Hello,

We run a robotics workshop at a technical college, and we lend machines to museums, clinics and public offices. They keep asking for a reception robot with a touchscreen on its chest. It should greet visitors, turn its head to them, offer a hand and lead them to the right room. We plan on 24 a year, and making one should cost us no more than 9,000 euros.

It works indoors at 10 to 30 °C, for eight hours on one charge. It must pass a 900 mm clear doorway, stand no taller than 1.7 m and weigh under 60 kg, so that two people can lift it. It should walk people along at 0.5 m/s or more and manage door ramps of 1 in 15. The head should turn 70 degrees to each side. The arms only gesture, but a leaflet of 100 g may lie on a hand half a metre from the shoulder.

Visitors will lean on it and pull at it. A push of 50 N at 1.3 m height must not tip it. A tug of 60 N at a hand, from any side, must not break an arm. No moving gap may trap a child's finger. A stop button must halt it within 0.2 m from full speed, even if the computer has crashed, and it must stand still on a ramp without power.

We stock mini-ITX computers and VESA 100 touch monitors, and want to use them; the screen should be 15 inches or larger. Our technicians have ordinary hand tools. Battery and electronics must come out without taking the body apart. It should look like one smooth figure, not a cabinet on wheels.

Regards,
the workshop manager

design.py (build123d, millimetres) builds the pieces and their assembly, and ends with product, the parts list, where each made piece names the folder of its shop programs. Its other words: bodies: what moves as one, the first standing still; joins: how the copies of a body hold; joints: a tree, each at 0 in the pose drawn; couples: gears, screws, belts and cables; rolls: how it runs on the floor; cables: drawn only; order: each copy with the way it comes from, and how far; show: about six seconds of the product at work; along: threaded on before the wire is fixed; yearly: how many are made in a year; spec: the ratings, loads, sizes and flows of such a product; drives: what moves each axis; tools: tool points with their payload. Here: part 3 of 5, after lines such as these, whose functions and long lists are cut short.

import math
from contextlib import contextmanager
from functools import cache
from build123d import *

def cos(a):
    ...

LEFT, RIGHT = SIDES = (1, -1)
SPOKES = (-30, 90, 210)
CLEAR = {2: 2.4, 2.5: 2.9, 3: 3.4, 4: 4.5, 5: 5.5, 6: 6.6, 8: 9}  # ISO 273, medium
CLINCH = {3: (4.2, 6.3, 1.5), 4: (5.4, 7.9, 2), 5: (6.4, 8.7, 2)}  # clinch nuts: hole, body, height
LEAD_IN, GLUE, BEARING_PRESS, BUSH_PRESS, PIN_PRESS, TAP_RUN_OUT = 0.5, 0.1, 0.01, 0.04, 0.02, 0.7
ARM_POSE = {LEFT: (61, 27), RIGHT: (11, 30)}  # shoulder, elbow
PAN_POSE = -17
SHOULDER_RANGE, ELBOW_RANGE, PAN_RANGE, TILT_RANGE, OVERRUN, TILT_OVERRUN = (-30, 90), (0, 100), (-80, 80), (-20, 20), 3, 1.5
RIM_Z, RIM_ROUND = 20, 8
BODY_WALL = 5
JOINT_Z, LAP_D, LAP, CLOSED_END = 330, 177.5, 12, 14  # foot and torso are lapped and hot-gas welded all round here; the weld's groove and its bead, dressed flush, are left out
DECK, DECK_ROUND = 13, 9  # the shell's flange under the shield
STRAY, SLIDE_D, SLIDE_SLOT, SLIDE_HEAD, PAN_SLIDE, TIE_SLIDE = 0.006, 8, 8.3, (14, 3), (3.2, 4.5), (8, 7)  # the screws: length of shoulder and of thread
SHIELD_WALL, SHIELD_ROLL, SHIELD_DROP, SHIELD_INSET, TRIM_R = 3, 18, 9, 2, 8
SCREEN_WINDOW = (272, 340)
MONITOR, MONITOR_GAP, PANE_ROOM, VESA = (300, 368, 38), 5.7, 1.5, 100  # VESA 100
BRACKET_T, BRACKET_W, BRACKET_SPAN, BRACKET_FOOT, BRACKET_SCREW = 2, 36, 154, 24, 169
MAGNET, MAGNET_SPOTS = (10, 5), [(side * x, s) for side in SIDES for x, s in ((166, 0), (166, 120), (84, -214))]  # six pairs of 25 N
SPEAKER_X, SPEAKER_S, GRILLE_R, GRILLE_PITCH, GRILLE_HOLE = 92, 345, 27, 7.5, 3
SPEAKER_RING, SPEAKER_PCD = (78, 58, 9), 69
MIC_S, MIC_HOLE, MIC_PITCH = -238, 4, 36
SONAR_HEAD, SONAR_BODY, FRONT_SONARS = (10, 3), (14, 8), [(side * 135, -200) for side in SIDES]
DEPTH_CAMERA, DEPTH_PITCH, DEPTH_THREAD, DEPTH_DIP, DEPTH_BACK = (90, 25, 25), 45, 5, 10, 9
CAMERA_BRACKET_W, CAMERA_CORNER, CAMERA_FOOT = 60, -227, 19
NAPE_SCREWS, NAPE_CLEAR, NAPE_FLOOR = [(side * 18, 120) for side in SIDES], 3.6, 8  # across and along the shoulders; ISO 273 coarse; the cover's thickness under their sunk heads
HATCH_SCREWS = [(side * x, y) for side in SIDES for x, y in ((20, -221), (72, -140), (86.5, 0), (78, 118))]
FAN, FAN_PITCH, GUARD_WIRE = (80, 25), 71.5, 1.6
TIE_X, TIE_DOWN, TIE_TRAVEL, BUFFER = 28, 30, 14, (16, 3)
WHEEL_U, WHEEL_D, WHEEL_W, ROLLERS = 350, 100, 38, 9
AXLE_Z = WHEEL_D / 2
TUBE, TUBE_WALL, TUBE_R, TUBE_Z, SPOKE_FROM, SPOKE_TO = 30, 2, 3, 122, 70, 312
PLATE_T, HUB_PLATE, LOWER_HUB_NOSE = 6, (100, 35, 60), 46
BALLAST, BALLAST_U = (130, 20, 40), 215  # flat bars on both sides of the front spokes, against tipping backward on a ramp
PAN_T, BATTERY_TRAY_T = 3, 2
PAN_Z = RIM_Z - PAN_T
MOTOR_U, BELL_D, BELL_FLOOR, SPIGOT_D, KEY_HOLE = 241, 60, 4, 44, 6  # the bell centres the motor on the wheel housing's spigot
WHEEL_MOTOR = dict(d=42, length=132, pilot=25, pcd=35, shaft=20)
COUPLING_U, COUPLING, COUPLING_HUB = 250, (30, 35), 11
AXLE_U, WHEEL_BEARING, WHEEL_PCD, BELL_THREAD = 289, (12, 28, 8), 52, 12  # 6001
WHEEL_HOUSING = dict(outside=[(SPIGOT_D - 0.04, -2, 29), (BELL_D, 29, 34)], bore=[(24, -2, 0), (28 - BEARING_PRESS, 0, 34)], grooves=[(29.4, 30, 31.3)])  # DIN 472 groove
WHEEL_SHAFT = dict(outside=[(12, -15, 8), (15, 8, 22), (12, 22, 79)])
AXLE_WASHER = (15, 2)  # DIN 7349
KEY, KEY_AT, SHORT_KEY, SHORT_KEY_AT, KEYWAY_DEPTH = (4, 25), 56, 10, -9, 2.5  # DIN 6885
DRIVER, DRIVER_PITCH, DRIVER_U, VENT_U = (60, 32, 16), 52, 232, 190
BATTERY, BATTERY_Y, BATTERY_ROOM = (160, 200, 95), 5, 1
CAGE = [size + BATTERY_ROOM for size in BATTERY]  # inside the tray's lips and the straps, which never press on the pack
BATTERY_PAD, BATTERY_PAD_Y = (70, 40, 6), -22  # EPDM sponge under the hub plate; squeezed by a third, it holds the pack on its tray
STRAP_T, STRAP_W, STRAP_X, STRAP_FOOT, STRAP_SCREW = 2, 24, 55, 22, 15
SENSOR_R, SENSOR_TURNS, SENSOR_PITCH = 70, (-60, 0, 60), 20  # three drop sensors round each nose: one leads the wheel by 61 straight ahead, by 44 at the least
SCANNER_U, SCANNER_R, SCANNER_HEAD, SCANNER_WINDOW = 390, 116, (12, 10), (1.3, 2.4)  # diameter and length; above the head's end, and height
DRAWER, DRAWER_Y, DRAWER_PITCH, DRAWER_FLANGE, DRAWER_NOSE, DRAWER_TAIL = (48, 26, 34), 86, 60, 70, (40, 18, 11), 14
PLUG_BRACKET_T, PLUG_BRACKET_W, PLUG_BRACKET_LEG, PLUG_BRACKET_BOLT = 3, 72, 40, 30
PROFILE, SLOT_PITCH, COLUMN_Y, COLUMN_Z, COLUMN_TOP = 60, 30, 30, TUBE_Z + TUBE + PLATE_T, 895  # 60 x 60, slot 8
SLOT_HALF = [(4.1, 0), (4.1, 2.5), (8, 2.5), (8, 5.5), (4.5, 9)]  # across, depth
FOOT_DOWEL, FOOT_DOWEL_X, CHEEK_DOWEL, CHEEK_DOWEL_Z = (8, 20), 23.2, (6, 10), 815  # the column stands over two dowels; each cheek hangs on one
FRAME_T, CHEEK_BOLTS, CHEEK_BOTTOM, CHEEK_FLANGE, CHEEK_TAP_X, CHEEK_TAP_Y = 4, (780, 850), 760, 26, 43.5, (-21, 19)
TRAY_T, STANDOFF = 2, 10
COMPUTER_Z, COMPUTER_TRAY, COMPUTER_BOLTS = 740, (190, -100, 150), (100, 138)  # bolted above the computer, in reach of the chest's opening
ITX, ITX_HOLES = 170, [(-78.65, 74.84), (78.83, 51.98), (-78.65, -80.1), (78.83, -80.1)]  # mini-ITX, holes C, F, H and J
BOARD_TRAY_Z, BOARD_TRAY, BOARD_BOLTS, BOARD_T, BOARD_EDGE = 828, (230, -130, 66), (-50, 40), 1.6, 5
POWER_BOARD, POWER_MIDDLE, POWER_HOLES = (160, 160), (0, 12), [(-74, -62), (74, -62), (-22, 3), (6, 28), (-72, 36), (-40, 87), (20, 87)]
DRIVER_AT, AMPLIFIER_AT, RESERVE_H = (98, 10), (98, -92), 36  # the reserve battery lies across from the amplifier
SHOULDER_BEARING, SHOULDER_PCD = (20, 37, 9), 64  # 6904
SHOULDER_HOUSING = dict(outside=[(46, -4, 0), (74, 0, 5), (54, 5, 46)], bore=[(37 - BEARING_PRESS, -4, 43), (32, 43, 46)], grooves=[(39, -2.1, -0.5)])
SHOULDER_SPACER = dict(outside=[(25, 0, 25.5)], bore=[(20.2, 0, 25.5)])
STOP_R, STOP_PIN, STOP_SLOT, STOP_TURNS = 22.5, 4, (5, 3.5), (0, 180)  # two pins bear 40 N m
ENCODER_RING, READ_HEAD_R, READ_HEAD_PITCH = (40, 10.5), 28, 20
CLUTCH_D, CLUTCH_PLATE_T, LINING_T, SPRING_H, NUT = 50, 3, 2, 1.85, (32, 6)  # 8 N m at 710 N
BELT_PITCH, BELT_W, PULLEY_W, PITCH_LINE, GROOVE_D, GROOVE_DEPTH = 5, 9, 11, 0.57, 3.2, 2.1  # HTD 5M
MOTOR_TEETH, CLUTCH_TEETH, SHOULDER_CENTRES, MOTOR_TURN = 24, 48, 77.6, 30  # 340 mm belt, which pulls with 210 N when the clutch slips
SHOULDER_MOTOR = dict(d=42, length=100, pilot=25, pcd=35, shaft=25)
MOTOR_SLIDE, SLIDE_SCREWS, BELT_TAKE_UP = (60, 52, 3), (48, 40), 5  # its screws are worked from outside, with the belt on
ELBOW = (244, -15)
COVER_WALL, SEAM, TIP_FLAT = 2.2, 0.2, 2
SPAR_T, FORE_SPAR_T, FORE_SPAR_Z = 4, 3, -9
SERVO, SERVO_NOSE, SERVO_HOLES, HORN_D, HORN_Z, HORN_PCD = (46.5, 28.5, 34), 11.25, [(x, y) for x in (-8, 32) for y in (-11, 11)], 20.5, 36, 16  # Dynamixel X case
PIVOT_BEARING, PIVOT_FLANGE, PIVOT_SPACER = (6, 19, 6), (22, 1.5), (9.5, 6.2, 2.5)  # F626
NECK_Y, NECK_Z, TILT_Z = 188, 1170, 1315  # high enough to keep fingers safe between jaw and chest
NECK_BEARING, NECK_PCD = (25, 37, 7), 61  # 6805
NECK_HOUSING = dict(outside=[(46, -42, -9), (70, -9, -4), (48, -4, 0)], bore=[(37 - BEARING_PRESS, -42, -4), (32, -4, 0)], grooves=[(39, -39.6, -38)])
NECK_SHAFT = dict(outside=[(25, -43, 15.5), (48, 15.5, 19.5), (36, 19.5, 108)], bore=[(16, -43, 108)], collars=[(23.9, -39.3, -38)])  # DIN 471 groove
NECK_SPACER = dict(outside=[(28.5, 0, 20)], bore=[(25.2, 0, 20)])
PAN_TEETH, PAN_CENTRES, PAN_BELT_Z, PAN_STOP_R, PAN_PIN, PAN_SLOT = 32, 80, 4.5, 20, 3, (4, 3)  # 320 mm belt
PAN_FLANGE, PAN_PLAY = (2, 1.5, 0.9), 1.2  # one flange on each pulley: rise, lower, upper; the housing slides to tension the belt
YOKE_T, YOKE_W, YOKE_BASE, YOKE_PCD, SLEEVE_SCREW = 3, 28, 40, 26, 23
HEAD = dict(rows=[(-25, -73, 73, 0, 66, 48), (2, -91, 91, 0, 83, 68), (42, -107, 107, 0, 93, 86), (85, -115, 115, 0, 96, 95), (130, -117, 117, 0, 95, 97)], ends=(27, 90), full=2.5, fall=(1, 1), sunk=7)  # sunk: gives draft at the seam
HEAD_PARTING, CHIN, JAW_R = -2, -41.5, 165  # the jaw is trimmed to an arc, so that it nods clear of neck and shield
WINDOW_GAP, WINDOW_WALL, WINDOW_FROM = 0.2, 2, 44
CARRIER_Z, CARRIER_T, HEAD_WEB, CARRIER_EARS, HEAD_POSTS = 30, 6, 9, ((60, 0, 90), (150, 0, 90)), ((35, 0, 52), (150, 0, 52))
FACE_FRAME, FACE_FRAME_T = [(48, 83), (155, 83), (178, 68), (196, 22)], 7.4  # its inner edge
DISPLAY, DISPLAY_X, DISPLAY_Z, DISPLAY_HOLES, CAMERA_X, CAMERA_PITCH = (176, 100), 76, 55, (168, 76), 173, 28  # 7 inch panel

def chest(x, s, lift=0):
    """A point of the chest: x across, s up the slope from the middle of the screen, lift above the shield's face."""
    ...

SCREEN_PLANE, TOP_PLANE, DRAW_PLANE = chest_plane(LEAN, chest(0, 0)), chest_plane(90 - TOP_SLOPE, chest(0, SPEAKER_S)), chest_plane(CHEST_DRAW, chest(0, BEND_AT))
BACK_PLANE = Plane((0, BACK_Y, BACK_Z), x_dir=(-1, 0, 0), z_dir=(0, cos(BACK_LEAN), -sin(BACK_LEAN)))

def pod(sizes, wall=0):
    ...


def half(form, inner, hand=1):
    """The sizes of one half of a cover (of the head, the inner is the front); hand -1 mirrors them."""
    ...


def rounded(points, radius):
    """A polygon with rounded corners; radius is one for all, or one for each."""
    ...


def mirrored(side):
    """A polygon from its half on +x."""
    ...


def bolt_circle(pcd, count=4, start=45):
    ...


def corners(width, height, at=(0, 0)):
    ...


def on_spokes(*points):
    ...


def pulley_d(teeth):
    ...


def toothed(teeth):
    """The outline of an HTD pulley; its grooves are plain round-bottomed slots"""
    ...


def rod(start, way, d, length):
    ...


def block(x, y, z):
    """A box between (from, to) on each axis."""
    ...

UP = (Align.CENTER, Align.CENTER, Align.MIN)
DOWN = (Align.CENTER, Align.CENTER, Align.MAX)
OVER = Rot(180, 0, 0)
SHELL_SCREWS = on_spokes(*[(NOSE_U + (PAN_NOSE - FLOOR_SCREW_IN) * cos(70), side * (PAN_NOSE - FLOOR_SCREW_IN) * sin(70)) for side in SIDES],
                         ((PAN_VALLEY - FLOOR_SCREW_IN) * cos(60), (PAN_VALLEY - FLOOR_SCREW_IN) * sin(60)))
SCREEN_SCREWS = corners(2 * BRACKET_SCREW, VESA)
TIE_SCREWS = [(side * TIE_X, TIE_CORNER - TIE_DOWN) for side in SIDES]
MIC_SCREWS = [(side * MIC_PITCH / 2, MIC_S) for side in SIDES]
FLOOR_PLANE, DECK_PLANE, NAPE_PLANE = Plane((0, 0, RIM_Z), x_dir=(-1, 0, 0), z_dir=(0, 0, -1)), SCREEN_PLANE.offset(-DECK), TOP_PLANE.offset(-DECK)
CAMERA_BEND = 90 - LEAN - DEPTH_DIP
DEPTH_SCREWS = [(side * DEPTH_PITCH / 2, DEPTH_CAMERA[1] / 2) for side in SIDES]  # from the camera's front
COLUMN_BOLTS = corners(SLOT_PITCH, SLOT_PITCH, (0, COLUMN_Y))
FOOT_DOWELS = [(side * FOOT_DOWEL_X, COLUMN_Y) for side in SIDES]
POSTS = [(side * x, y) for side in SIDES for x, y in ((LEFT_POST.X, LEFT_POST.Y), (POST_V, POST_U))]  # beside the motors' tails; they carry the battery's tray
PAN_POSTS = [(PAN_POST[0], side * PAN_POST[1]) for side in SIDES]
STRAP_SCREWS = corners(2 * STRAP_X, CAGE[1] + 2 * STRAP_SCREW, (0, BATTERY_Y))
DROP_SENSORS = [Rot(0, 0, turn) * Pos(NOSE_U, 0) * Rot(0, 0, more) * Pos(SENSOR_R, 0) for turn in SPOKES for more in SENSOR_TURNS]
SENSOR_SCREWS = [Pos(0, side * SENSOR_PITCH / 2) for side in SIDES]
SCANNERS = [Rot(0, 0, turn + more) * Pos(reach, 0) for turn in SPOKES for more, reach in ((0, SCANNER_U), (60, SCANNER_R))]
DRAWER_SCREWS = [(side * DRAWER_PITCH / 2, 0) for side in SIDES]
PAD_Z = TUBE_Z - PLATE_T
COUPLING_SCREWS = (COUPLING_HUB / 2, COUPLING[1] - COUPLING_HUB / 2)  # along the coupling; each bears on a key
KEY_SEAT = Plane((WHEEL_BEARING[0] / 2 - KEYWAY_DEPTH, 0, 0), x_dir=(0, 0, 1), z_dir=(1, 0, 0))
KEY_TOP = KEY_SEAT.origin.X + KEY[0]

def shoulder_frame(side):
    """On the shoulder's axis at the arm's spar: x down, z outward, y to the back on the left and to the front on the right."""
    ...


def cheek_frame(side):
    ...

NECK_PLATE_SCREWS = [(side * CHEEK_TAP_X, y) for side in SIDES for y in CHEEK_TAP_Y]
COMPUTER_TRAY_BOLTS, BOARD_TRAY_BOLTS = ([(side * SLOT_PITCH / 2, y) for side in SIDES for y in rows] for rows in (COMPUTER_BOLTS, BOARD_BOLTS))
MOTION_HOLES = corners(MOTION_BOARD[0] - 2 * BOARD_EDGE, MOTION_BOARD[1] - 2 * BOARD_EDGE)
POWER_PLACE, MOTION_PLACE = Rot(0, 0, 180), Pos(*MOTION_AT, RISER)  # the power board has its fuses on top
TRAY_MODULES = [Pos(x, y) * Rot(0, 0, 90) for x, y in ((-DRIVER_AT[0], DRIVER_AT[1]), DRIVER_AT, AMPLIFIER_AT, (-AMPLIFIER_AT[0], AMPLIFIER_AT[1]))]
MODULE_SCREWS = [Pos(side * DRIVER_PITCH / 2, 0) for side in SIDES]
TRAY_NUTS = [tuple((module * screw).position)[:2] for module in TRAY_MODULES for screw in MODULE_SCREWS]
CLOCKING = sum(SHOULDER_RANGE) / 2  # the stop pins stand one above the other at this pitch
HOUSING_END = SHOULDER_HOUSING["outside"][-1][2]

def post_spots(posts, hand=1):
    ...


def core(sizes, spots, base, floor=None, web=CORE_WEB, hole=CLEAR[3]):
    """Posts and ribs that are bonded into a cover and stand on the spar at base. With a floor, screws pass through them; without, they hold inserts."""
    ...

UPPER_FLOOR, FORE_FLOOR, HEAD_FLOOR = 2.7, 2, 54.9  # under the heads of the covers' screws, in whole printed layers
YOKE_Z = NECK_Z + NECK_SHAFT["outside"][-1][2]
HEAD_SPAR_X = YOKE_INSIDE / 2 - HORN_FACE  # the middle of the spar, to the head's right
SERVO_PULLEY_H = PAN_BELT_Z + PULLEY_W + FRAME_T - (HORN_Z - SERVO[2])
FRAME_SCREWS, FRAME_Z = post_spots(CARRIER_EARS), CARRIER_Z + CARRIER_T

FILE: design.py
def make_face_frame():
    """Bonded into the brow and cheeks of the front shell, behind the window; the carrier is screwed to it."""
    with BuildPart() as frame:
        add(block((FACE_FRAME[0][0], 300), (-150, 150), (FRAME_Z, FRAME_Z + FACE_FRAME_T)))
        add(pod(half(HEAD, True), COVER_WALL + GLUE), mode=Mode.INTERSECT)
        with BuildSketch(Plane.XY.offset(FRAME_Z)):
            add(rounded([(x, y) for y, x in mirrored([(y, x) for x, y in FACE_FRAME])], [0, 20, 20, 20, 20, 20, 20, 0]))
            with Locations(FRAME_SCREWS):
                Circle(4 / 2)
        extrude(amount=WINDOW_FROM, mode=Mode.SUBTRACT)
    return frame.part


def make_rear_head_core():
    return core(half(HEAD, False), post_spots(HEAD_POSTS), -CARRIER_Z, HEAD_FLOOR, HEAD_WEB)


# ================================================================ Standard parts
CAP_HEAD = {2: (3.8, 2, 1.5), 2.5: (4.5, 2.5, 2), 3: (5.5, 3, 2.5), 4: (7, 4, 3), 5: (8.5, 5, 4), 6: (10, 6, 5), 8: (13, 8, 6)}  # diameter, height, key
BUTTON_HEAD = {4: (7.6, 2.2, 2.5), 5: (9.5, 2.75, 3), 6: (10.5, 3.3, 4)}
PITCH = {2: 0.4, 2.5: 0.45, 3: 0.5, 4: 0.7, 5: 0.8, 6: 1, 20: 1, 22: 1}


def screw(outline, key, top, depth):
    with BuildPart() as part:
        with BuildSketch(Plane.XZ):
            Polygon(*outline, (0, outline[-1][1]), (0, outline[0][1]), align=None)
        revolve(axis=Axis.Z)
        with BuildSketch(Plane.XY.offset(top)):
            RegularPolygon(key / 2, 6, major_radius=False)
        extrude(amount=-depth, mode=Mode.SUBTRACT)
    return part.part


def shank(d, length):
    return [(0.38 * d, -length), (d / 2, 0.12 * d - length), (d / 2, 0)]


def make_cap_screw(d, length):
    head, high, key = CAP_HEAD[d]
    return screw([*shank(d, length), (head / 2, 0), (head / 2, 0.9 * high), (head / 2 - 0.1 * high, high)], key, high, 0.55 * high)


def make_button_screw(d, length):
    head, high, key = BUTTON_HEAD[d]
    return screw([*shank(d, length), (head / 2, 0), (head / 2, 0.15 * high), (0.45 * head, 0.4 * high), (0.21 * head, high)], key, high, 0.6 * high)


def make_set_screw(length):
    return screw(shank(4, length), 2, 0, 2.5)


def make_shoulder_screw(d, shoulder, length, thread, head):
    (across, high), tip = head, [(r, z - shoulder) for r, z in shank(thread, length)]
    return screw([*tip, (d / 2, -shoulder), (d / 2, 0), (across / 2, 0), (across / 2, high - LEAD_IN), (across / 2 - LEAD_IN, high)], math.ceil(0.6 * thread), high, high - LEAD_IN)


def make_tapping_screw(length):
    return screw([(0.3, -length), (1.45, 2.3 - length), (1.45, 0), (2.75, 0), (2.75, 1.4), (1.8, 2.4)], 2, 2.4, 1.3)

def make_finger_guard():
    with BuildPart() as guard:
        with BuildSketch():
            for r in range(FAN[0] // 2 - 4, 7, -7):
                Circle(r)
                Circle(r - GUARD_WIRE, mode=Mode.SUBTRACT)
            for turn in (45, -45):
                Rectangle(FAN_PITCH / cos(45), 2 * GUARD_WIRE, rotation=turn)
            with Locations(corners(FAN_PITCH, FAN_PITCH)):
                Circle(CLEAR[4] / 2 + GUARD_WIRE)
                Circle(CLEAR[4] / 2, mode=Mode.SUBTRACT)
        extrude(amount=GUARD_WIRE)
    return guard.part


def make_cable_bush():
    bore = NECK_SHAFT["bore"][0][0]
    return ring(bore - 2, (bore, 0, YOKE_T), (bore + 2.5, YOKE_T, YOKE_T + 1))


def ring(bore, *steps):
    """A bush of (diameter, from, to) steps."""
    with BuildPart() as part:
        for d, start, end in steps:
            with Locations((0, 0, start)):
                Cylinder(d / 2, end - start, align=UP)
        if bore:
            Hole(bore / 2, 200)
    return part.part


def make_nut(d, across, high):
    with BuildPart() as nut:
        with BuildSketch():
            RegularPolygon(across / 2, 6, major_radius=False)
            Circle(d / 2, mode=Mode.SUBTRACT)
        extrude(amount=high)
    return nut.part


def make_insert(d, length):
    return ring(d, (d + 1, -length, 0))


def make_clinch_nut(d):
    hole, body, high = CLINCH[d]
    return ring(d, (hole, -0.9, 0), (body, 0, high))


def make_standoff():
    return ring(3, (CLINCH[3][0], 0, STANDOFF))


def make_pin(d, length):
    return ring(0, (d, 0, length))


def make_dowel(d, length):
    with BuildPart() as dowel:
        Cylinder(d / 2, length, align=UP)
        chamfer(dowel.edges().filter_by(GeomType.CIRCLE), d / 10)
    return dowel.part


MAGNET_STUD = 5


def make_shell_magnet():
    return ring(0, (MAGNET[0], 0, MAGNET[1]), (3, -MAGNET_STUD, 0))


def race(sizes):
    return sizes[0] + 0.32 * (sizes[1] - sizes[0])


def make_inner_ring(sizes):
    return ring(sizes[0], (race(sizes), 0, sizes[2]))


def make_outer_ring(sizes, flange=None):
    return ring(race(sizes) + 0.5, (sizes[1], 0, sizes[2]), *([(flange[0], 0, flange[1])] if flange else []))


def make_circlip(bore, outside, t):
    with BuildPart() as clip:
        add(ring(bore, (outside, 0, t)))
        add(block((0, outside), (-2.5, 2.5), (0, t)), mode=Mode.SUBTRACT)
    return clip.part


def make_key(length):
    with BuildPart() as key:
        with BuildSketch():
            SlotOverall(length - 0.1, KEY[0])
        extrude(amount=KEY[0])
    return key.part


T_NUT = (2.5, 7.5, 16)  # its depths in the slot, and its length


def make_t_nut():
    with BuildPart() as nut:
        with BuildSketch(Plane.XZ):
            Polygon(*mirrored([(5.6, -T_NUT[1]), (7.7, -5.4), (7.7, -T_NUT[0])]), align=None)
        extrude(amount=T_NUT[2] / 2, both=True)
        with Locations((0, T_NUT[2] / 2 - 2.5, 2 - SLOT_HALF[-1][1])):
            Sphere(2)  # the sprung ball that keeps it where it is put
        Hole(6 / 2, 10)
    return nut.part


def make_disc_spring():
    """DIN 2093 C 40, pressed down to its working height."""
    with BuildPart() as spring:
        with BuildSketch(Plane.XZ):
            Polygon((10.2, 0), (20, SPRING_H - 1), (20, SPRING_H), (10.2, 1), align=None)
        revolve(axis=Axis.Z)
    return spring.part


def make_lock_nut():
    with BuildPart() as nut:
        add(ring(SHOULDER_BEARING[0], (NUT[0], 0, NUT[1])))
        with PolarLocations(NUT[0] / 2, 4):
            Box(4, 4, NUT[1], align=UP, mode=Mode.SUBTRACT)
    return nut.part


# ================================================================ Bought units
MOTOR_SHAFT, MOTOR_THREAD = WHEEL_BEARING[0], 8
ROLLER_R, ROLLER_HALF, ROLLER_ROWS = 9, 10.5, (9.5, 28.5)
MOTOR_PULLEY_HUB, MOTOR_PULLEY_SCREW = (26, 7), 3
SERVO_THREAD, HORN_H, HORN_THREAD, EAR = 5, 6, 4.5, 3
SENSOR, PANEL_PART_L, PANEL_NUT, SPEAKER_H = (14, 12, 8), 42, (27, 4), 20
COMPUTER_PORTS = (144, 20, 16)
BATTERY_SOCKET, BATTERY_SOCKET_AT = (8, 16, 8), (73, 47)  # XT60


def make_gearmotor(d, length, pilot, pcd, shaft):
    with BuildPart() as case:
        add(ring(0, (pilot, 0, 2), (d, -0.38 * length, 0), (d - 2, 20 - length, 0), (d, -length, 18 - length), (d - 4, -length, 0)))
        with Locations((0, 0, -10)):
            Cylinder(MOTOR_SHAFT / 2 + 0.05, 12, align=UP, mode=Mode.SUBTRACT)
        with Locations(bolt_circle(pcd)):
            Cylinder(4 / 2, MOTOR_THREAD, align=DOWN, mode=Mode.SUBTRACT)
    return case.part


def make_gearmotor_shaft(shaft, **_):
    """With its key."""
    with BuildPart() as part:
        add(ring(0, (MOTOR_SHAFT, -9.9, shaft)))
        with BuildSketch(KEY_SEAT):
            with Locations((shaft / 2 + 1, 0)):
                SlotOverall(shaft - 4, KEY[0])
        extrude(amount=KEY[0])
    return part.part


def keyed_bore(length):
    """DIN 6885"""
    return [rod((0, 0, 0), (0, 0, 1), MOTOR_SHAFT + 0.04, length), block((0, KEY_TOP + 0.3), (-KEY[0] / 2 - 0.01, KEY[0] / 2 + 0.01), (0, length))]


def make_jaw_coupling():
    (d, length), hub = COUPLING, COUPLING_HUB
    with BuildPart() as coupling:
        add(ring(10, (d, 0, hub), (d - 2, 0, length), (d, hub + 1, length - hub - 1), (d, length - hub, length)))
        with Locations((0, 0, 0), (0, 0, length - hub - 0.5)):
            add(keyed_bore(hub + 0.5), mode=Mode.SUBTRACT)
        add([rod((0, 0, z), (1, 0, 0), 4, d) for z in COUPLING_SCREWS], mode=Mode.SUBTRACT)
    return coupling.part


@cache
def make_roller_row():
    """Barrel rollers whose crowns lie on the wheel's circle."""
    middle = WHEEL_D / 2 - ROLLER_R
    end = math.sqrt((WHEEL_D / 2) ** 2 - ROLLER_HALF ** 2)
    with BuildPart() as roller:
        with BuildSketch():
            with BuildLine():
                ThreePointArc((end, -ROLLER_HALF), (WHEEL_D / 2, 0), (end, ROLLER_HALF))
                Polyline((end, ROLLER_HALF), (middle, ROLLER_HALF), (middle, -ROLLER_HALF), (end, -ROLLER_HALF))
            make_face()
        revolve(axis=Axis((middle, 0, 0), (0, 1, 0)))
    with BuildPart() as row:
        add(ring(2 * middle - 1, (2 * middle + 5, -1.5, 1.5)))
        with PolarLocations(0, ROLLERS):
            add(roller.part)
    return row.part


def make_omni_hub():
    middle = WHEEL_D / 2 - ROLLER_R
    with BuildPart() as hub:
        add(ring(0, (24, 0, WHEEL_W), *[(2 * (middle - ROLLER_R) - 1, z - 4, z + 4) for z in ROLLER_ROWS]))
        for k, z in enumerate(ROLLER_ROWS):
            with BuildSketch(Plane.XY.offset(z)):
                with PolarLocations(middle - 2.5, ROLLERS, (1 - k) * 180 / ROLLERS):
                    Rectangle(15, 2)
            extrude(amount=4, both=True)
            add(ring(2 * middle - 1, (2 * middle + 5, z - 1.5, z + 1.5)), mode=Mode.SUBTRACT)
        add(keyed_bore(WHEEL_W), mode=Mode.SUBTRACT)
    return hub.part


def make_motor_pulley():
    d, (hub, length) = pulley_d(MOTOR_TEETH), MOTOR_PULLEY_HUB
    with BuildPart() as pulley:
        extrude(Pos(0, 0, length) * toothed(MOTOR_TEETH), PULLEY_W, (0, 0, 1))
        add(ring(0, (hub, 0, length), (d + 5, length - 1, length), (d + 5, length + PULLEY_W, length + PULLEY_W + 1)))
        add([*keyed_bore(length + PULLEY_W + 1), rod((0, 0, MOTOR_PULLEY_SCREW), (1, 0, 0), 4, hub)], mode=Mode.SUBTRACT)
    return pulley.part


def make_belt(teeth, motor_teeth, centres):
    """The belt's back; its teeth are left out"""
    def hull(more):
        a, b = pulley_d(teeth) / 2 + more, pulley_d(motor_teeth) / 2 + more
        s = (a - b) / centres
        c = math.sqrt(1 - s * s)
        p = [(a * s, a * c), (-a, 0), (a * s, -a * c), (centres + b * s, -b * c), (centres + b, 0), (centres + b * s, b * c)]
        return Face(Wire([Edge.make_three_point_arc(*p[:3]), Edge.make_line(*p[2:4]), Edge.make_three_point_arc(*p[3:]), Edge.make_line(p[5], p[0])]))
    with BuildPart() as belt:
        extrude(hull(1.7) - hull(0), BELT_W, (0, 0, 1))
    return belt.part


def make_encoder_ring():
    return ring(SHOULDER_BEARING[0] + 0.05, (25, 0, 4), (ENCODER_RING[0], 4, ENCODER_RING[1]))


def module(base, body, holes, d):
    """A housing on a base plate with screw holes."""
    with BuildPart() as part:
        Box(*base, align=UP)
        Box(*body, align=UP)
        with Locations(holes):
            Hole(d / 2, 50)
    return part.part


def make_read_head():
    return module((READ_HEAD_PITCH + 6, 12, 4.5), (14, 12, 6), [(side * READ_HEAD_PITCH / 2, 0) for side in SIDES], CLEAR[2.5])


def make_driver():
    with BuildPart() as driver:
        add(module((*DRIVER[:2], EAR), (DRIVER[0] - 16, *DRIVER[1:]), MODULE_SCREWS, CLEAR[3]))
        with Locations((0, 0, DRIVER[2])):
            with GridLocations(5, 0, 7, 1):
                Box(2.5, DRIVER[1], 3, align=DOWN, mode=Mode.SUBTRACT)
    return driver.part


def make_drop_sensor():
    with BuildPart() as sensor:
        add(module((SENSOR[0], SENSOR_PITCH + 8, EAR), SENSOR, SENSOR_SCREWS, CLEAR[3]))
        Cylinder(3, 1, align=UP, mode=Mode.SUBTRACT)
    return sensor.part


def make_scanner():
    """Looks along +x through the window in its head."""
    (d, length), (sill, high) = SCANNER_HEAD, SCANNER_WINDOW
    with BuildPart() as scanner:
        add(module((SENSOR[0], SENSOR_PITCH + 8, EAR), SENSOR, SENSOR_SCREWS, CLEAR[3]))
        Cylinder(d / 2, length, align=DOWN)
        add(block((d / 4, d), (-d, d), (sill - length, sill + high - length)), mode=Mode.SUBTRACT)
    return scanner.part


def make_base_socket():
    """Its mouth is a funnel that finds the plug from 1.5 away."""
    with BuildPart() as socket:
        add(module((DRAWER_FLANGE, DRAWER[1], EAR), DRAWER, DRAWER_SCREWS, CLEAR[4]))
        with Locations((0, 0, DRAWER[2])):
            Box(*[size + 0.2 for size in DRAWER_NOSE], align=DOWN, mode=Mode.SUBTRACT)
        chamfer(socket.faces().sort_by(Axis.Z)[-1].inner_wires()[0].edges(), 1.5)
    return socket.part


def make_mast_plug():
    """Its flange hangs under the bracket, and its contacts float in their case."""
    with BuildPart() as plug:
        add(module((DRAWER_FLANGE, DRAWER[1], EAR), (DRAWER[0], DRAWER[1] - 4, DRAWER_TAIL), DRAWER_SCREWS, CLEAR[4]))
        Box(*DRAWER_NOSE, align=DOWN)
    return plug.part


def make_reserve_battery():
    return module((*DRIVER[:2], EAR), (DRIVER[0] - 16, DRIVER[1], RESERVE_H), MODULE_SCREWS, CLEAR[3])


def make_obstacle_sensor():
    """Its head stands in a hole of the panel, whose back is z = 0."""
    return ring(0, (SONAR_HEAD[0], 0, SONAR_HEAD[1]), (SONAR_BODY[0], -SONAR_BODY[1], 0))


def make_depth_camera():
    """Stands on z = 0 and looks along -y."""
    width, deep, high = DEPTH_CAMERA
    with BuildPart() as camera:
        with BuildSketch(Plane.XZ):
            with Locations((0, high / 2)):
                RectangleRounded(width, high, 10)
        extrude(amount=-deep)
        add([rod((x, 0, high / 2), (0, 1, 0), 9, 1) for x in (-25, 0, 25)], mode=Mode.SUBTRACT)
        with Locations(DEPTH_SCREWS):
            Cylinder(3 / 2, DEPTH_THREAD, align=UP, mode=Mode.SUBTRACT)
    return camera.part


def make_servo_case():
    length, width, high = SERVO
    with BuildPart() as case:
        with BuildSketch():
            with Locations((length / 2 - SERVO_NOSE, 0)):
                RectangleRounded(length, width, 2)
        extrude(amount=high)
        with Locations((0, 0, HORN_Z - HORN_H - 0.1)):
            Cylinder(HORN_D / 2 + 0.1, high, align=UP, mode=Mode.SUBTRACT)
        with Locations([(*p, z) for p in SERVO_HOLES for z in (0, high - SERVO_THREAD)]):
            Cylinder(2.5 / 2, SERVO_THREAD, align=UP, mode=Mode.SUBTRACT)
    return case.part


def make_servo_horn():
    with BuildPart() as horn:
        add(ring(0, (HORN_D, HORN_Z - HORN_H, HORN_Z)))
        with Locations([(*p, HORN_Z) for p in bolt_circle(HORN_PCD)]):
            Cylinder(2 / 2, HORN_THREAD, align=DOWN, mode=Mode.SUBTRACT)
    return horn.part


def make_battery():
    with BuildPart() as battery:
        Box(*BATTERY, align=UP)
        fillet(battery.edges(), 3)
        with Locations((*BATTERY_SOCKET_AT, BATTERY[2])):
            Box(*BATTERY_SOCKET, align=UP)
    return battery.part


def make_computer():
    with BuildPart() as computer:
        add(module((ITX, ITX, BOARD_T), (84, 84, 8), ITX_HOLES, CLEAR[3]))
        with GridLocations(8, 0, 11, 1):
            Box(2, 84, 28, align=UP)
        with Locations((0, (ITX - COMPUTER_PORTS[1]) / 2)):
            Box(*COMPUTER_PORTS, align=UP)
        with Locations((0, -62)):
            Box(70, 24, 8, align=UP)
    return computer.part


def make_monitor_case():
    with BuildPart() as case:
        Box(*MONITOR, align=DOWN)
        Box(*[size + 2 * PANE_ROOM for size in SCREEN_WINDOW], 3, align=DOWN, mode=Mode.SUBTRACT)
        with Locations([(*p, -MONITOR[2]) for p in corners(VESA, VESA)]):
            Cylinder(4 / 2, MOTOR_THREAD, align=UP, mode=Mode.SUBTRACT)
    return case.part


def make_monitor_glass():
    with BuildPart() as glass:
        Box(*SCREEN_WINDOW, 3, align=DOWN)
    return glass.part


def make_face_display():
    return module((*DISPLAY, BOARD_T), (DISPLAY[0] - 18, DISPLAY[1] - 4, 7), corners(*DISPLAY_HOLES), 3.2)


def make_camera():
    with BuildPart() as camera:
        add(module((12, CAMERA_PITCH + 8, BOARD_T), (10, 10, 5), [(0, side * CAMERA_PITCH / 2) for side in SIDES], 3.2))
        Cylinder(4, 12, align=UP)
    return camera.part


def make_microphone():
    return module((MIC_PITCH + 8, 14, BOARD_T), (10, 10, 6), [(side * MIC_PITCH / 2, 0) for side in SIDES], 3.2)


def make_speaker():
    """z runs back from its gasket face."""
    r = SPEAKER_RING[1] / 2
    with BuildPart() as speaker:
        with BuildSketch(Plane.XZ):
            Polygon((0, 4), (8, 7), (r - 3, 0), (SPEAKER_RING[0] / 2, 0), (SPEAKER_RING[0] / 2, 2), (r, 2), (16, 11), (18, 11), (18, SPEAKER_H), (0, SPEAKER_H), align=None)
        revolve(axis=Axis.Z)
        with Locations(bolt_circle(SPEAKER_PCD)):
            Hole(3.2 / 2, 5)
    return speaker.part


def make_fan():
    size, depth = FAN
    with BuildPart() as fan:
        with BuildSketch():
            RectangleRounded(size, size, 4)
            Circle(size / 2 - 2, mode=Mode.SUBTRACT)
            Circle(16)
            with Locations(corners(FAN_PITCH, FAN_PITCH)):
                Circle(CLEAR[4] / 2, mode=Mode.SUBTRACT)
        extrude(amount=depth)
        Box(size - 2, 3, 2, align=UP)
        with PolarLocations(25.5, 7):
            with Locations((0, 0, depth / 2 + 1)):
                Box(22, 20, 1.2, rotation=(45, 0, 0))
    return fan.part


def panel_part(*front):
    return ring(0, (22, -PANEL_PART_L, 0), *front)


def make_stop_button():
    with BuildPart() as button:
        add(panel_part((30, 0, 8), (20, 8, 16), (40, 16, 28)))
        fillet(button.edges().sort_by(Axis.Z)[-1], 7)
    return button.part


def make_main_switch():
    return panel_part((29, 0, 4), (18, 4, 7))


def make_release_button():
    return panel_part((29, 0, 6), (21, 6, 10))


def make_charge_socket():
    with BuildPart() as socket:
        add(panel_part((29, 0, 4)))
        with Locations((0, 0, 4)):
            Hole(8, 12)
    return socket.part


# ================================================================ Putting it together
# Screws in metal threads, and the fan's nuts, are set with medium thread locker, which is not listed as a join
PLACES, BODIES, JOINS, JOINTS, COUPLES, DRIVES, TOOLS = {}, {"base": []}, [], [], [], [], []
ORDER, OPEN = [], []


def numbers(vector):
    return [round(v, 4) for v in vector]


def point(frame, *xyz):
    return (frame * Pos(*xyz)).position


def heading(frame, *xyz):
    return point(frame, *xyz) - frame.position


def along(z):
    return Pos(0, 0, z)


def copy_of(name, place, body="base"):
    PLACES.setdefault(name, []).append(place)
    BODIES.setdefault(body, []).append(f"{name}-{len(PLACES[name])}")
    return BODIES[body][-1]


def step(copies, frame=Pos(), *moves, **words):
    """The next step of the order; moves lead from the place outward, along the frame's axes."""
    ways = [heading(frame, *(move if isinstance(move, tuple) else (0, 0, move))) for move in moves]
    if len(ways) == 1:
        words.update({"from": numbers(ways[0].normalized()), "travel": round(ways[0].length, 1)})
    elif ways:
        words["path"] = [numbers(way) for way in ways]
    (OPEN[-1] if OPEN else ORDER).append({"put": copies, **words})


@contextmanager
def group(name):
    """What is built on the bench first."""
    OPEN.append([])
    yield ["@" + name]
    ORDER.append({"group": name, "steps": OPEN.pop()})


def fit(name, place, body="base", *moves, **joins):
    """One copy, its step, and its joins as kind=copy."""
    copy = copy_of(name, place, body)
    step([copy], place, *moves)
    JOINS.extend([copy, other, kind] for kind, others in joins.items() for other in ([others] if isinstance(others, str) else others))
    return copy


def fit_all(name, frame, spots, z, body="base", below=False, travel=25, **joins):
    """Screws, nuts or inserts at spots on the level z of a frame, in one step; below: they come from under it."""
    copies = [copy_of(name, frame * (spot if isinstance(spot, Location) else Pos(*spot)) * along(z) * (OVER if below else Pos()), body) for spot in spots]
    step(copies, frame, -travel if below else travel)
    JOINS.extend([copy, other, kind] for copy in copies for kind, other in joins.items())
    return copies


def fit_unit(parts, *moves):
    """The (name, place, body) parts of one bought unit."""
    copies = [copy_of(*part) for part in parts]
    step(copies, parts[0][1], *moves)
    return copies


def fit_bearing(name, place, fixed, turning, *moves, shaft=None, housing=None):
    """A shaft is drawn at the nominal size, and is tight by the minus tolerance of the bearing's bore"""
    rings = fit_unit([(name + " inner ring", place, turning), (name + " outer ring", place, fixed)], *moves)
    JOINS.extend([ring, seat, "press"] for ring, seat in zip(rings, (shaft, housing)) if seat)
    return rings


def hinge(name, on, moves, frame, sense=1, limits=None, posed=0):
    JOINTS.append({"name": name, "type": "hinge", "on": on, "moves": moves, "at": numbers(frame.position), "axis": numbers(heading(frame, 0, 0, sense)),
                   **({"range": [v - posed for v in limits]} if limits else {})})


def drive(joint, by, rated, peak, speed, brake=False):
    DRIVES.append({"joint": joint, "by": by, "rated": rated, "peak": peak, "speed": speed, "brake": brake})


def radial(z, r, turn=0):
    """A place r from the axis, looking away from it."""
    return along(z) * Rot(0, 0, turn) * Pos(r, 0) * Rot(0, 90, 0)


def axle(turn, u):
    """On a wheel's axis: z outward, x down."""
    return Rot(0, 0, turn) * Pos(u, 0, AXLE_Z) * Rot(0, 90, 0)


def driver_frame(turn):
    """Under the motor pad, across the spoke."""
    return Rot(0, 0, turn) * Pos(DRIVER_U, 0, PAD_Z) * OVER * Rot(0, 0, 90)


WHEELS = ("left wheel", "rear wheel", "right wheel")
HANDS = {LEFT: "left", RIGHT: "right"}
COLUMN = Pos(0, COLUMN_Y, COLUMN_Z)
BASE_SOCKET = Pos(0, DRAWER_Y, COLUMN_Z)
MAST_PLUG = BASE_SOCKET * along(DRAWER[2] + 1)
PLUG_BRACKET = MAST_PLUG * Pos(0, COLUMN_Y + PROFILE / 2 - DRAWER_Y, EAR)
PLUG_LEG = PLUG_BRACKET * Plane((0, 0, PLUG_BRACKET_BOLT), x_dir=(-1, 0, 0), z_dir=(0, 1, 0)).location
COMPUTER_FRAME = Plane((0, COLUMN_Y - PROFILE / 2, COMPUTER_Z), x_dir=(1, 0, 0), z_dir=(0, -1, 0)).location
BOARD_FRAME = Plane((0, COLUMN_Y + PROFILE / 2, BOARD_TRAY_Z), x_dir=(-1, 0, 0), z_dir=(0, 1, 0)).location
SCREEN, BACK, NECK = SCREEN_PLANE.location, BACK_PLANE.location, Pos(0, NECK_Y, NECK_Z)
PAN = NECK * Rot(0, 0, PAN_POSE)
YOKE = PAN * along(YOKE_Z - NECK_Z)
TILT = PAN * Plane((HEAD_SPAR_X, 0, TILT_Z - NECK_Z), x_dir=(0, 0, 1), z_dir=(1, 0, 0)).location
FACE = PAN * Plane((0, HEAD_PARTING, TILT_Z - NECK_Z), x_dir=(0, 0, 1), z_dir=(0, -1, 0)).location
PAN_SERVO = NECK * Pos(PAN_CENTRES, 0, -FRAME_T - SERVO[2])
CAMERA_BRACKET = SCREEN * Pos(0, CAMERA_CORNER, -DECK)
DEPTH_FRAME = CAMERA_BRACKET * along(BRACKET_T) * Rot(-CAMERA_BEND, 0, 0) * Pos(0, DEPTH_BACK)


def upper_frame(side):
    return shoulder_frame(side) * Rot(0, 0, -side * ARM_POSE[side][0])


def elbow_frame(side):
    return upper_frame(side) * Pos(ELBOW[0], side * ELBOW[1])


def forearm_frame(side):
    return elbow_frame(side) * Rot(0, 0, -side * ARM_POSE[side][1])


def motor_frame(side):
    return cheek_frame(side) * Rot(0, 0, -side * MOTOR_TURN) * Pos(SHOULDER_CENTRES, 0, -FRAME_T)


def flank_frame(side):
    """On one side of the column, y up from the floor."""
    return Plane((side * PROFILE / 2, COLUMN_Y, 0), x_dir=(0, side, 0), z_dir=(side, 0, 0)).location


def speaker_frame(side):
    """Under the shield, z down."""
    a, b, c, d = (chest(side * SPEAKER_X + x, SPEAKER_S + s, -SHIELD_WALL - GLUE) for x, s in ((-SPEAKER_RING[0] / 2, 0), (SPEAKER_RING[0] / 2, 0), (0, -15), (0, 15)))
    return Plane((a + b) / 2, x_dir=b - a, z_dir=(d - c).cross(b - a)).location


def build_chassis():
    lower = fit("Lower hub plate", along(PAD_Z))
    spokes = [fit("Spoke", Rot(0, 0, turn) * along(TUBE_Z + TUBE / 2), "base", 40, weld=lower) for turn in SPOKES]
    upper = fit("Upper hub plate", along(TUBE_Z + TUBE), "base", 40, weld=spokes)
    for turn, spoke in zip(SPOKES, spokes):
        fit("Bearing plate", axle(turn, SPOKE_TO), "base", 30, weld=spoke)
        if turn != SPOKES[1]:  # the rear spoke has no ballast
            for side in SIDES:
                fit("Ballast bar", Rot(0, 0, turn) * Pos(BALLAST_U, side * (TUBE + BALLAST[1]) / 2, TUBE_Z), "base", (0, side * 40, 0), weld=spoke)
        pad = fit("Motor pad", Rot(0, 0, turn) * along(PAD_Z), "base", -30, weld=spoke)
        fit_all("Tray post", Rot(0, 0, turn), PAN_POSTS, RIM_Z, travel=-40, weld=pad)
    fit_all("Tray post", Pos(), POSTS, RIM_Z, travel=-40, weld=lower)
    fit_all("Dowel 8x20", Pos(), FOOT_DOWELS, TUBE_Z + TUBE, press=upper)
    fit_module("Base socket", BASE_SOCKET, DRAWER_SCREWS, "Cap screw M4x8")
    return lower


def build_wheel(turn, body):
    motor, seat, coupling = axle(turn, MOTOR_U), axle(turn, AXLE_U), axle(turn, COUPLING_U)
    set_screw = lambda z: fit("Set screw M4x5", coupling * radial(z, KEY_TOP + 5), body, 30)
    fit_module("Motor driver", driver_frame(turn), screws="Cap screw M3x8")
    _, (_, inner, outer), _ = WHEEL_SHAFT["outside"]
    with group(body + " shaft") as spindle:
        shaft = fit("Wheel shaft", seat, body)
        rings = [fit_bearing("Wheel bearing", seat * along(z), "base", body, move, shaft=shaft) for z, move in ((inner - WHEEL_BEARING[2], -40), (outer, 70))]
        fit("Short key", seat * along(SHORT_KEY_AT) * KEY_SEAT.location, body, 20)
    with group(body + " bearings") as unit:
        housing = fit("Wheel housing", seat)
        step(spindle, seat, 70)
        fit("Circlip 28", seat * along(WHEEL_HOUSING["grooves"][0][1]), "base", 60, snap=housing)
    JOINS.extend([ring, housing, "press"] for _, ring in rings)
    step(unit, seat, 80)
    with group(body + " motor") as unit:
        fit("Motor bell", motor)
        by = fit_unit([("Wheel motor", motor, "base"), ("Wheel motor shaft", motor, body)], -30)
        fit_all("Cap screw M4x10", motor, bolt_circle(WHEEL_MOTOR["pcd"]), BELL_FLOOR, travel=90)
        fit("Jaw coupling", coupling, body, 70)
        set_screw(COUPLING_SCREWS[0])
    step(unit, seat, -42, (130, 0, 0))
    fit_all("Cap screw M4x20", seat, bolt_circle(WHEEL_PCD), WHEEL_HOUSING["outside"][-1][2])
    set_screw(COUPLING_SCREWS[1])
    fit("Wheel spacer", seat * along(outer + WHEEL_BEARING[2]), body, 60)
    fit("Key", seat * along(KEY_AT) * KEY_SEAT.location, body, 20)
    wheel = axle(turn, WHEEL_U - WHEEL_W / 2)
    fit_unit([("Omni wheel hub", wheel, body), *[("Omni wheel rollers", wheel * along(z) * Rot(0, 0, k * 180 / ROLLERS), body) for k, z in enumerate(ROLLER_ROWS)]], 50)
    fit("Axle washer", wheel * along(WHEEL_W), body, 20)
    fit("Cap screw M5x12", wheel * along(WHEEL_W + AXLE_WASHER[1]), body, 25)
    hinge(body, "base", body, wheel)
    drive(body, by, 2, 5, 690, brake=True)


def fit_module(name, place, spots=MODULE_SCREWS, screws="Cap screw M3x6"):
    fit(name, place, "base", 25)
    fit_all(screws, place, spots, EAR)


def build_floor():
    with group("floor") as floor:
        fit("Floor pan", along(PAN_Z))
        for place in DROP_SENSORS:
            fit_module("Drop sensor", along(RIM_Z) * place, SENSOR_SCREWS)
        for place in SCANNERS:
            fit_module("Scanner", along(RIM_Z) * place, SENSOR_SCREWS)
    step(floor, Pos(), -60)
    fit_all("Button screw M6x12", Pos(), on_spokes(*PAN_POSTS), PAN_Z, below=True)


def build_shell():
    with group("shell") as unit:
        foot = fit("Foot shell", Pos())
        fit_all("Insert M5", Pos(), SHELL_SCREWS, RIM_Z, below=True, press=foot)
        shell = fit("Torso shell", Pos(), "base", 2 * LAP, weld=foot)  # hot-gas welded with white rod of the shells' own grade, then scraped flush and polished
        fit_all("Insert M4", SCREEN, SCREEN_SCREWS, -DECK, press=shell)
        fit_all("Insert M4", BACK, HATCH_SCREWS, 0, press=shell)
        fit_all("Insert M3", SCREEN, MAGNET_SPOTS + MIC_SCREWS, -DECK, press=shell)
        fit_all("Insert M3", NAPE_PLANE.location, NAPE_SCREWS, 0, press=shell)
        magnets = fit_all("Shell magnet", SCREEN, MAGNET_SPOTS, -DECK)
    step(unit, Pos(), 200)
    fit_all("Pan shoulder screw", Pos(), SHELL_SCREWS, RIM_Z - PAN_SLIDE[0], below=True)
    return magnets


def build_shoulder(side):
    """A cheek with its shaft, clutch, motor and belt."""
    hand, frame = HANDS[side], cheek_frame(side)
    arm, rotor = hand + " upper arm", hand + " shoulder motor"
    turning = frame * Rot(0, 0, side * (CLOCKING - ARM_POSE[side][0]))
    seat, wide = SHOULDER_HOUSING["bore"][0][2], SHOULDER_BEARING[2]
    near = seat - 2 * wide - SHOULDER_SPACER["outside"][0][2]
    with group(hand + " shoulder shaft") as spindle:
        shaft = fit("Shoulder shaft", turning, arm)
        fit_all("Pin 4x10", turning, [(STOP_R * cos(turn), 0) for turn in STOP_TURNS], HOUSING_END - STOP_SLOT[1] + 1, arm, travel=-20, press=shaft)
    with group(hand + " shoulder") as unit:
        housing = fit("Shoulder housing", frame)
        rings = [fit_bearing("Shoulder bearing", frame * along(seat - wide), "base", arm, -60, housing=housing)]
        fit("Shoulder spacer", frame * along(near + wide), arm, -50)
        rings.append(fit_bearing("Shoulder bearing", frame * along(near), "base", arm, -25, housing=housing))
        fit("Circlip 37", frame * along(near) * OVER, "base", 15, snap=housing)
        step(spindle, frame, 100)
        JOINS.extend([ring, shaft, "press"] for ring, _ in rings)
    motor = motor_frame(side) * OVER
    with group(hand + " motor") as slide:
        fit("Motor slide", motor)
        by = fit_unit([("Shoulder motor", motor, "base"), ("Shoulder motor shaft", motor, rotor)], -40)
        fit_all("Cap screw M4x10", motor, bolt_circle(SHOULDER_MOTOR["pcd"]), MOTOR_SLIDE[2])
    with group(hand + " cheek") as cheek:
        plate = fit(hand.title() + " cheek", frame * along(-FRAME_T))
        fit("Dowel 6x10", flank_frame(side) * Pos(0, CHEEK_DOWEL_Z, FRAME_T) * OVER, "base", -20, press=plate)
        fit_all("Clinch nut M5", frame, bolt_circle(SHOULDER_PCD), -FRAME_T, below=True, press=plate)
        step(unit, frame, 60)
        fit_all("Cap screw M5x12", frame, bolt_circle(SHOULDER_PCD), SHOULDER_HOUSING["outside"][1][2], travel=90)
        head = frame * Pos(0, side * READ_HEAD_R, -FRAME_T) * OVER
        fit("Read head", head, "base", 50)
        fit_all("Cap screw M2.5x8", head, [(end * READ_HEAD_PITCH / 2, 0) for end in SIDES], 4.5)
        stack = turning * along(near) * OVER
        fit("Encoder ring", stack, arm, 50)
        z = ENCODER_RING[1]
        for name, thick in (("Clutch plate", CLUTCH_PLATE_T), ("Clutch lining", LINING_T), ("Clutch pulley", PULLEY_W), ("Clutch lining", LINING_T), ("Clutch plate", CLUTCH_PLATE_T)):
            if name == "Clutch pulley":
                with group(hand + " pulley") as bushed:
                    pulley, belt_z = fit(name, stack * along(z), arm), near - z
                    fit("Pulley bush", stack * along(z), arm, 20, press=pulley)
                step(bushed, stack, 45)
            else:
                fit(name, stack * along(z), arm, 45)
            z += thick
        fit("Disc spring", stack * along(z), arm, 20)  # rim to rim: plate and nut bear on their inner edges
        fit("Disc spring", stack * along(z + 2 * SPRING_H) * OVER, arm, -20)
        fit("Lock nut", stack * along(z + 2 * SPRING_H), arm, 20)
        step(slide, motor, SHOULDER_MOTOR["length"] + 10)
        fit_all("Cap screw M4x8", motor, corners(*SLIDE_SCREWS), -FRAME_T, below=True)
        hub = motor * along(-belt_z - FRAME_T - MOTOR_PULLEY_HUB[1])
        small = fit("Motor pulley", hub, rotor, 30)
        fit("Set screw M4x5", hub * radial(MOTOR_PULLEY_SCREW, KEY_TOP + 5), rotor, 12)
        belt = copy_of("Shoulder belt", frame * Rot(0, 0, -side * MOTOR_TURN) * along(belt_z - (PULLEY_W + BELT_W) / 2))
        step([belt], in_place="wound")
    hinge(hand + " shoulder", "base", arm, frame, -side, SHOULDER_RANGE, ARM_POSE[side][0])
    hinge(rotor, "base", rotor, motor_frame(side), -side)
    COUPLES.append({"follows": rotor, "drive": hand + " shoulder", "between": [small, pulley], "belt": belt})
    drive(hand + " shoulder", by, 6, 8, 60)
    return cheek

def build_neck():
    """The neck plate with the pan shaft, its belt and its servo."""
    wide, top = NECK_BEARING[2], NECK_HOUSING["bore"][0][2]
    low = top - 2 * wide - NECK_SPACER["outside"][0][2]
    with group("neck shaft") as spindle:
        shaft = fit("Neck shaft", PAN, "neck")
        pulley = fit("Pan pulley", PAN, "neck", -70)
        fit("Pin 3x22", PAN * Pos(PAN_STOP_R, 0, 0.5 - PAN_SLOT[1]), "neck", 30, press=shaft)
    with group("neck") as neck:
        housing = fit("Neck housing", NECK)
        rings = [fit_bearing("Neck bearing", NECK * along(top - wide), "base", "neck", -45, housing=housing)]
        fit("Neck spacer", NECK * along(low + wide), "neck", -40)
        rings.append(fit_bearing("Neck bearing", NECK * along(low), "base", "neck", -20, housing=housing))
        fit("Circlip 37", NECK * along(low) * OVER, "base", 15, snap=housing)
        plate = fit("Neck plate", NECK * along(-FRAME_T), "base", 20)
        fit_all("Clinch nut M5", BACK, TIE_SCREWS, -BODY_WALL - BUFFER[1] - FRAME_T, below=True, travel=10, press=plate)
        fit_all("Button screw M4x10", NECK, bolt_circle(NECK_PCD), 0)
        step(spindle, NECK, 60)
        JOINS.extend([ring, shaft, "press"] for ring, _ in rings)
        fit("Circlip 25", PAN * along(low) * OVER, "neck", 15, snap=shaft)
        by = fit_unit([("Neck servo", PAN_SERVO, "base"), ("Neck servo horn", PAN_SERVO, "pan servo")], -20)
        fit_all("Cap screw M2.5x8", PAN_SERVO, SERVO_HOLES, SERVO[2] + FRAME_T)
        small = fit("Servo pulley", PAN_SERVO * along(HORN_Z + SERVO_PULLEY_H) * OVER, "pan servo", -20)
        fit_all("Cap screw M2x20", PAN_SERVO, bolt_circle(HORN_PCD), HORN_Z + SERVO_PULLEY_H, "pan servo")
        belt = copy_of("Pan belt", NECK * along(PAN_BELT_Z + (PULLEY_W - PAN_FLANGE[2] - BELT_W) / 2))
        step([belt], in_place="wound")
        fit_all("Buffer", BACK, TIE_SCREWS, -BODY_WALL - BUFFER[1], glue=plate)
    hinge("pan", "base", "neck", NECK, 1, PAN_RANGE, PAN_POSE)
    hinge("pan servo", "base", "pan servo", PAN_SERVO)
    COUPLES.append({"follows": "pan servo", "drive": "pan", "between": [small, pulley], "belt": belt})
    drive("pan", by, 0.4, 1, 90)
    return neck


def build_tray(name, frame, bolts, standoffs, nuts=()):
    with group(name.lower()) as unit:
        tray = fit(name, frame)
        fit_all("Standoff", frame, standoffs, 0, travel=-15, press=tray)
        if nuts:
            fit_all("Clinch nut M3", frame, nuts, 0, below=True, press=tray)
    step(unit, frame, 30)
    fit_all("Button screw M6x10", frame, bolts, TRAY_T)


def build_mast():
    cheeks, neck = {side: build_shoulder(side) for side in SIDES}, build_neck()
    flanks = {side: flank_frame(side) for side in SIDES}
    standoffs = [place * Pos(*spot) for place, holes in ((POWER_PLACE, POWER_HOLES), (MOTION_PLACE, MOTION_HOLES)) for spot in holes]
    cheek_bolts, plug_bolts = [(end * SLOT_PITCH / 2, z) for z in CHEEK_BOLTS for end in SIDES], [(end * SLOT_PITCH / 2, 0) for end in SIDES]
    with group("plug") as plug:
        fit("Plug bracket", PLUG_BRACKET)
        fit("Mast plug", MAST_PLUG, "base", -30)
        fit_all("Button screw M4x6", MAST_PLUG, DRAWER_SCREWS, 0, below=True)
    with group("mast") as mast:
        fit("Column", COLUMN)
        nuts = sorted((frame * Pos(*spot) for frame, spots in ((COMPUTER_FRAME, COMPUTER_TRAY_BOLTS), (BOARD_FRAME, BOARD_TRAY_BOLTS), (PLUG_LEG, plug_bolts), *[(flank, cheek_bolts) for flank in flanks.values()]) for spot in spots), key=lambda place: place.position.Z)
        for place in nuts:
            fit("T-nut", place, "base", (0, COLUMN_TOP + T_NUT[2] - place.position.Z, 0))
        step(plug, PLUG_LEG, 30)
        fit_all("Button screw M6x10", PLUG_LEG, plug_bolts, PLUG_BRACKET_T)  # its height is set on a gauge from the column's foot
        for side, flank in flanks.items():
            step(cheeks[side], flank, 80)
            fit_all("Button screw M6x12", flank, cheek_bolts, FRAME_T)
        step(neck, Pos(), 70)
        fit_all("Button screw M4x10", NECK, NECK_PLATE_SCREWS, 0)
        build_tray("Computer tray", COMPUTER_FRAME, COMPUTER_TRAY_BOLTS, ITX_HOLES)
        fit("Computer", COMPUTER_FRAME * along(STANDOFF), "base", 30)
        fit_all("Cap screw M3x6", COMPUTER_FRAME, ITX_HOLES, STANDOFF + BOARD_T)
        build_tray("Board tray", BOARD_FRAME, BOARD_TRAY_BOLTS, standoffs, TRAY_NUTS)
        for name, place in (("Power board", POWER_PLACE), ("Motion board", MOTION_PLACE)):
            fit(name, BOARD_FRAME * place * along(STANDOFF), "base", 30)
        fit_all("Cap screw M3x6", BOARD_FRAME, standoffs, STANDOFF + BOARD_T)
        for name, place in zip(("Motor driver", "Motor driver", "Amplifier", "Reserve battery"), TRAY_MODULES):
            fit_module(name, BOARD_FRAME * place * along(TRAY_T), screws="Cap screw M3x8")
    step(mast, Pos(), FOOT_DOWEL[1] - PLATE_T + 1, (0, -35, 0), 1120)
    fit_all("Cap screw M8x25", Pos(), COLUMN_BOLTS, TUBE_Z + TUBE, below=True, travel=60)
    fit_all("Tie shoulder screw", BACK, TIE_SCREWS, 0)


def build_strap(side):
    with group(HANDS[side] + " strap") as unit:
        strap = fit("Battery strap", Pos(side * STRAP_X, BATTERY_Y, PAN_Z + CAGE[2]) * Rot(0, 0, 90))
        fit_all("Clinch nut M4", Pos(), [p for p in STRAP_SCREWS if p[0] * side > 0], PAN_Z + STRAP_T, press=strap)
    return unit


def build_battery(hub_plate):
    fit("Battery pad", Pos(0, BATTERY_PAD_Y, PAD_Z) * OVER, "base", 120, glue=hub_plate)
    straps = [build_strap(side) for side in SIDES]
    with group("battery") as unit:
        fit("Battery tray", along(PAN_Z - BATTERY_TRAY_T))
        fit("Battery", Pos(0, BATTERY_Y, PAN_Z), "base", 40)
        for strap in straps:
            step(strap, Pos(), 110)
        fit_all("Button screw M4x6", Pos(), STRAP_SCREWS, PAN_Z - BATTERY_TRAY_T, below=True)
    step(unit, Pos(), -120)
    fit_all("Button screw M6x16", Pos(), POSTS, PAN_Z - BATTERY_TRAY_T, below=True)


def fit_servo(name, frame, horn, case_body, horn_body, screws="Cap screw M2.5x8", play=0):
    """A servo on a spar whose middle is the frame's level."""
    by = fit_unit([(name, frame * along(SPAR_T / 2 + play), case_body), (name + " horn", horn * along(SPAR_T / 2 + play), horn_body)], 20)
    fit_all(screws, frame, SERVO_HOLES, -SPAR_T / 2 - play, case_body, below=True)
    return by


def fit_stop(place, body):
    """A screw whose head stands on a spacer under the spar."""
    fit("Pivot spacer", place * along(-SPAR_T / 2 - PIVOT_SPACER[2]), body, -15)
    fit("Cap screw M6x12", place * along(-SPAR_T / 2 - PIVOT_SPACER[2]) * OVER, body, 25)


def fit_pivot(frame, body):
    fit("Cap screw M6x12", frame * along(FORE_SPAR_Z - PIVOT_FLANGE[1]) * OVER, body, 25)


def covered(name, place, body, inserts=(), collar=False):
    """A cover with its core bonded in."""
    with group(name.lower()) as unit:
        cover = fit(name + " cover", place, body)
        core = fit(name + " core", place, body, -90, glue=cover)
        if inserts:
            fit_all("Insert M3", place, inserts[0], inserts[1], body, below=True, press=core)
        if collar:
            fit("Shoulder collar", place * along(SPAR_T / 2), body, 50, glue=cover)
    return unit
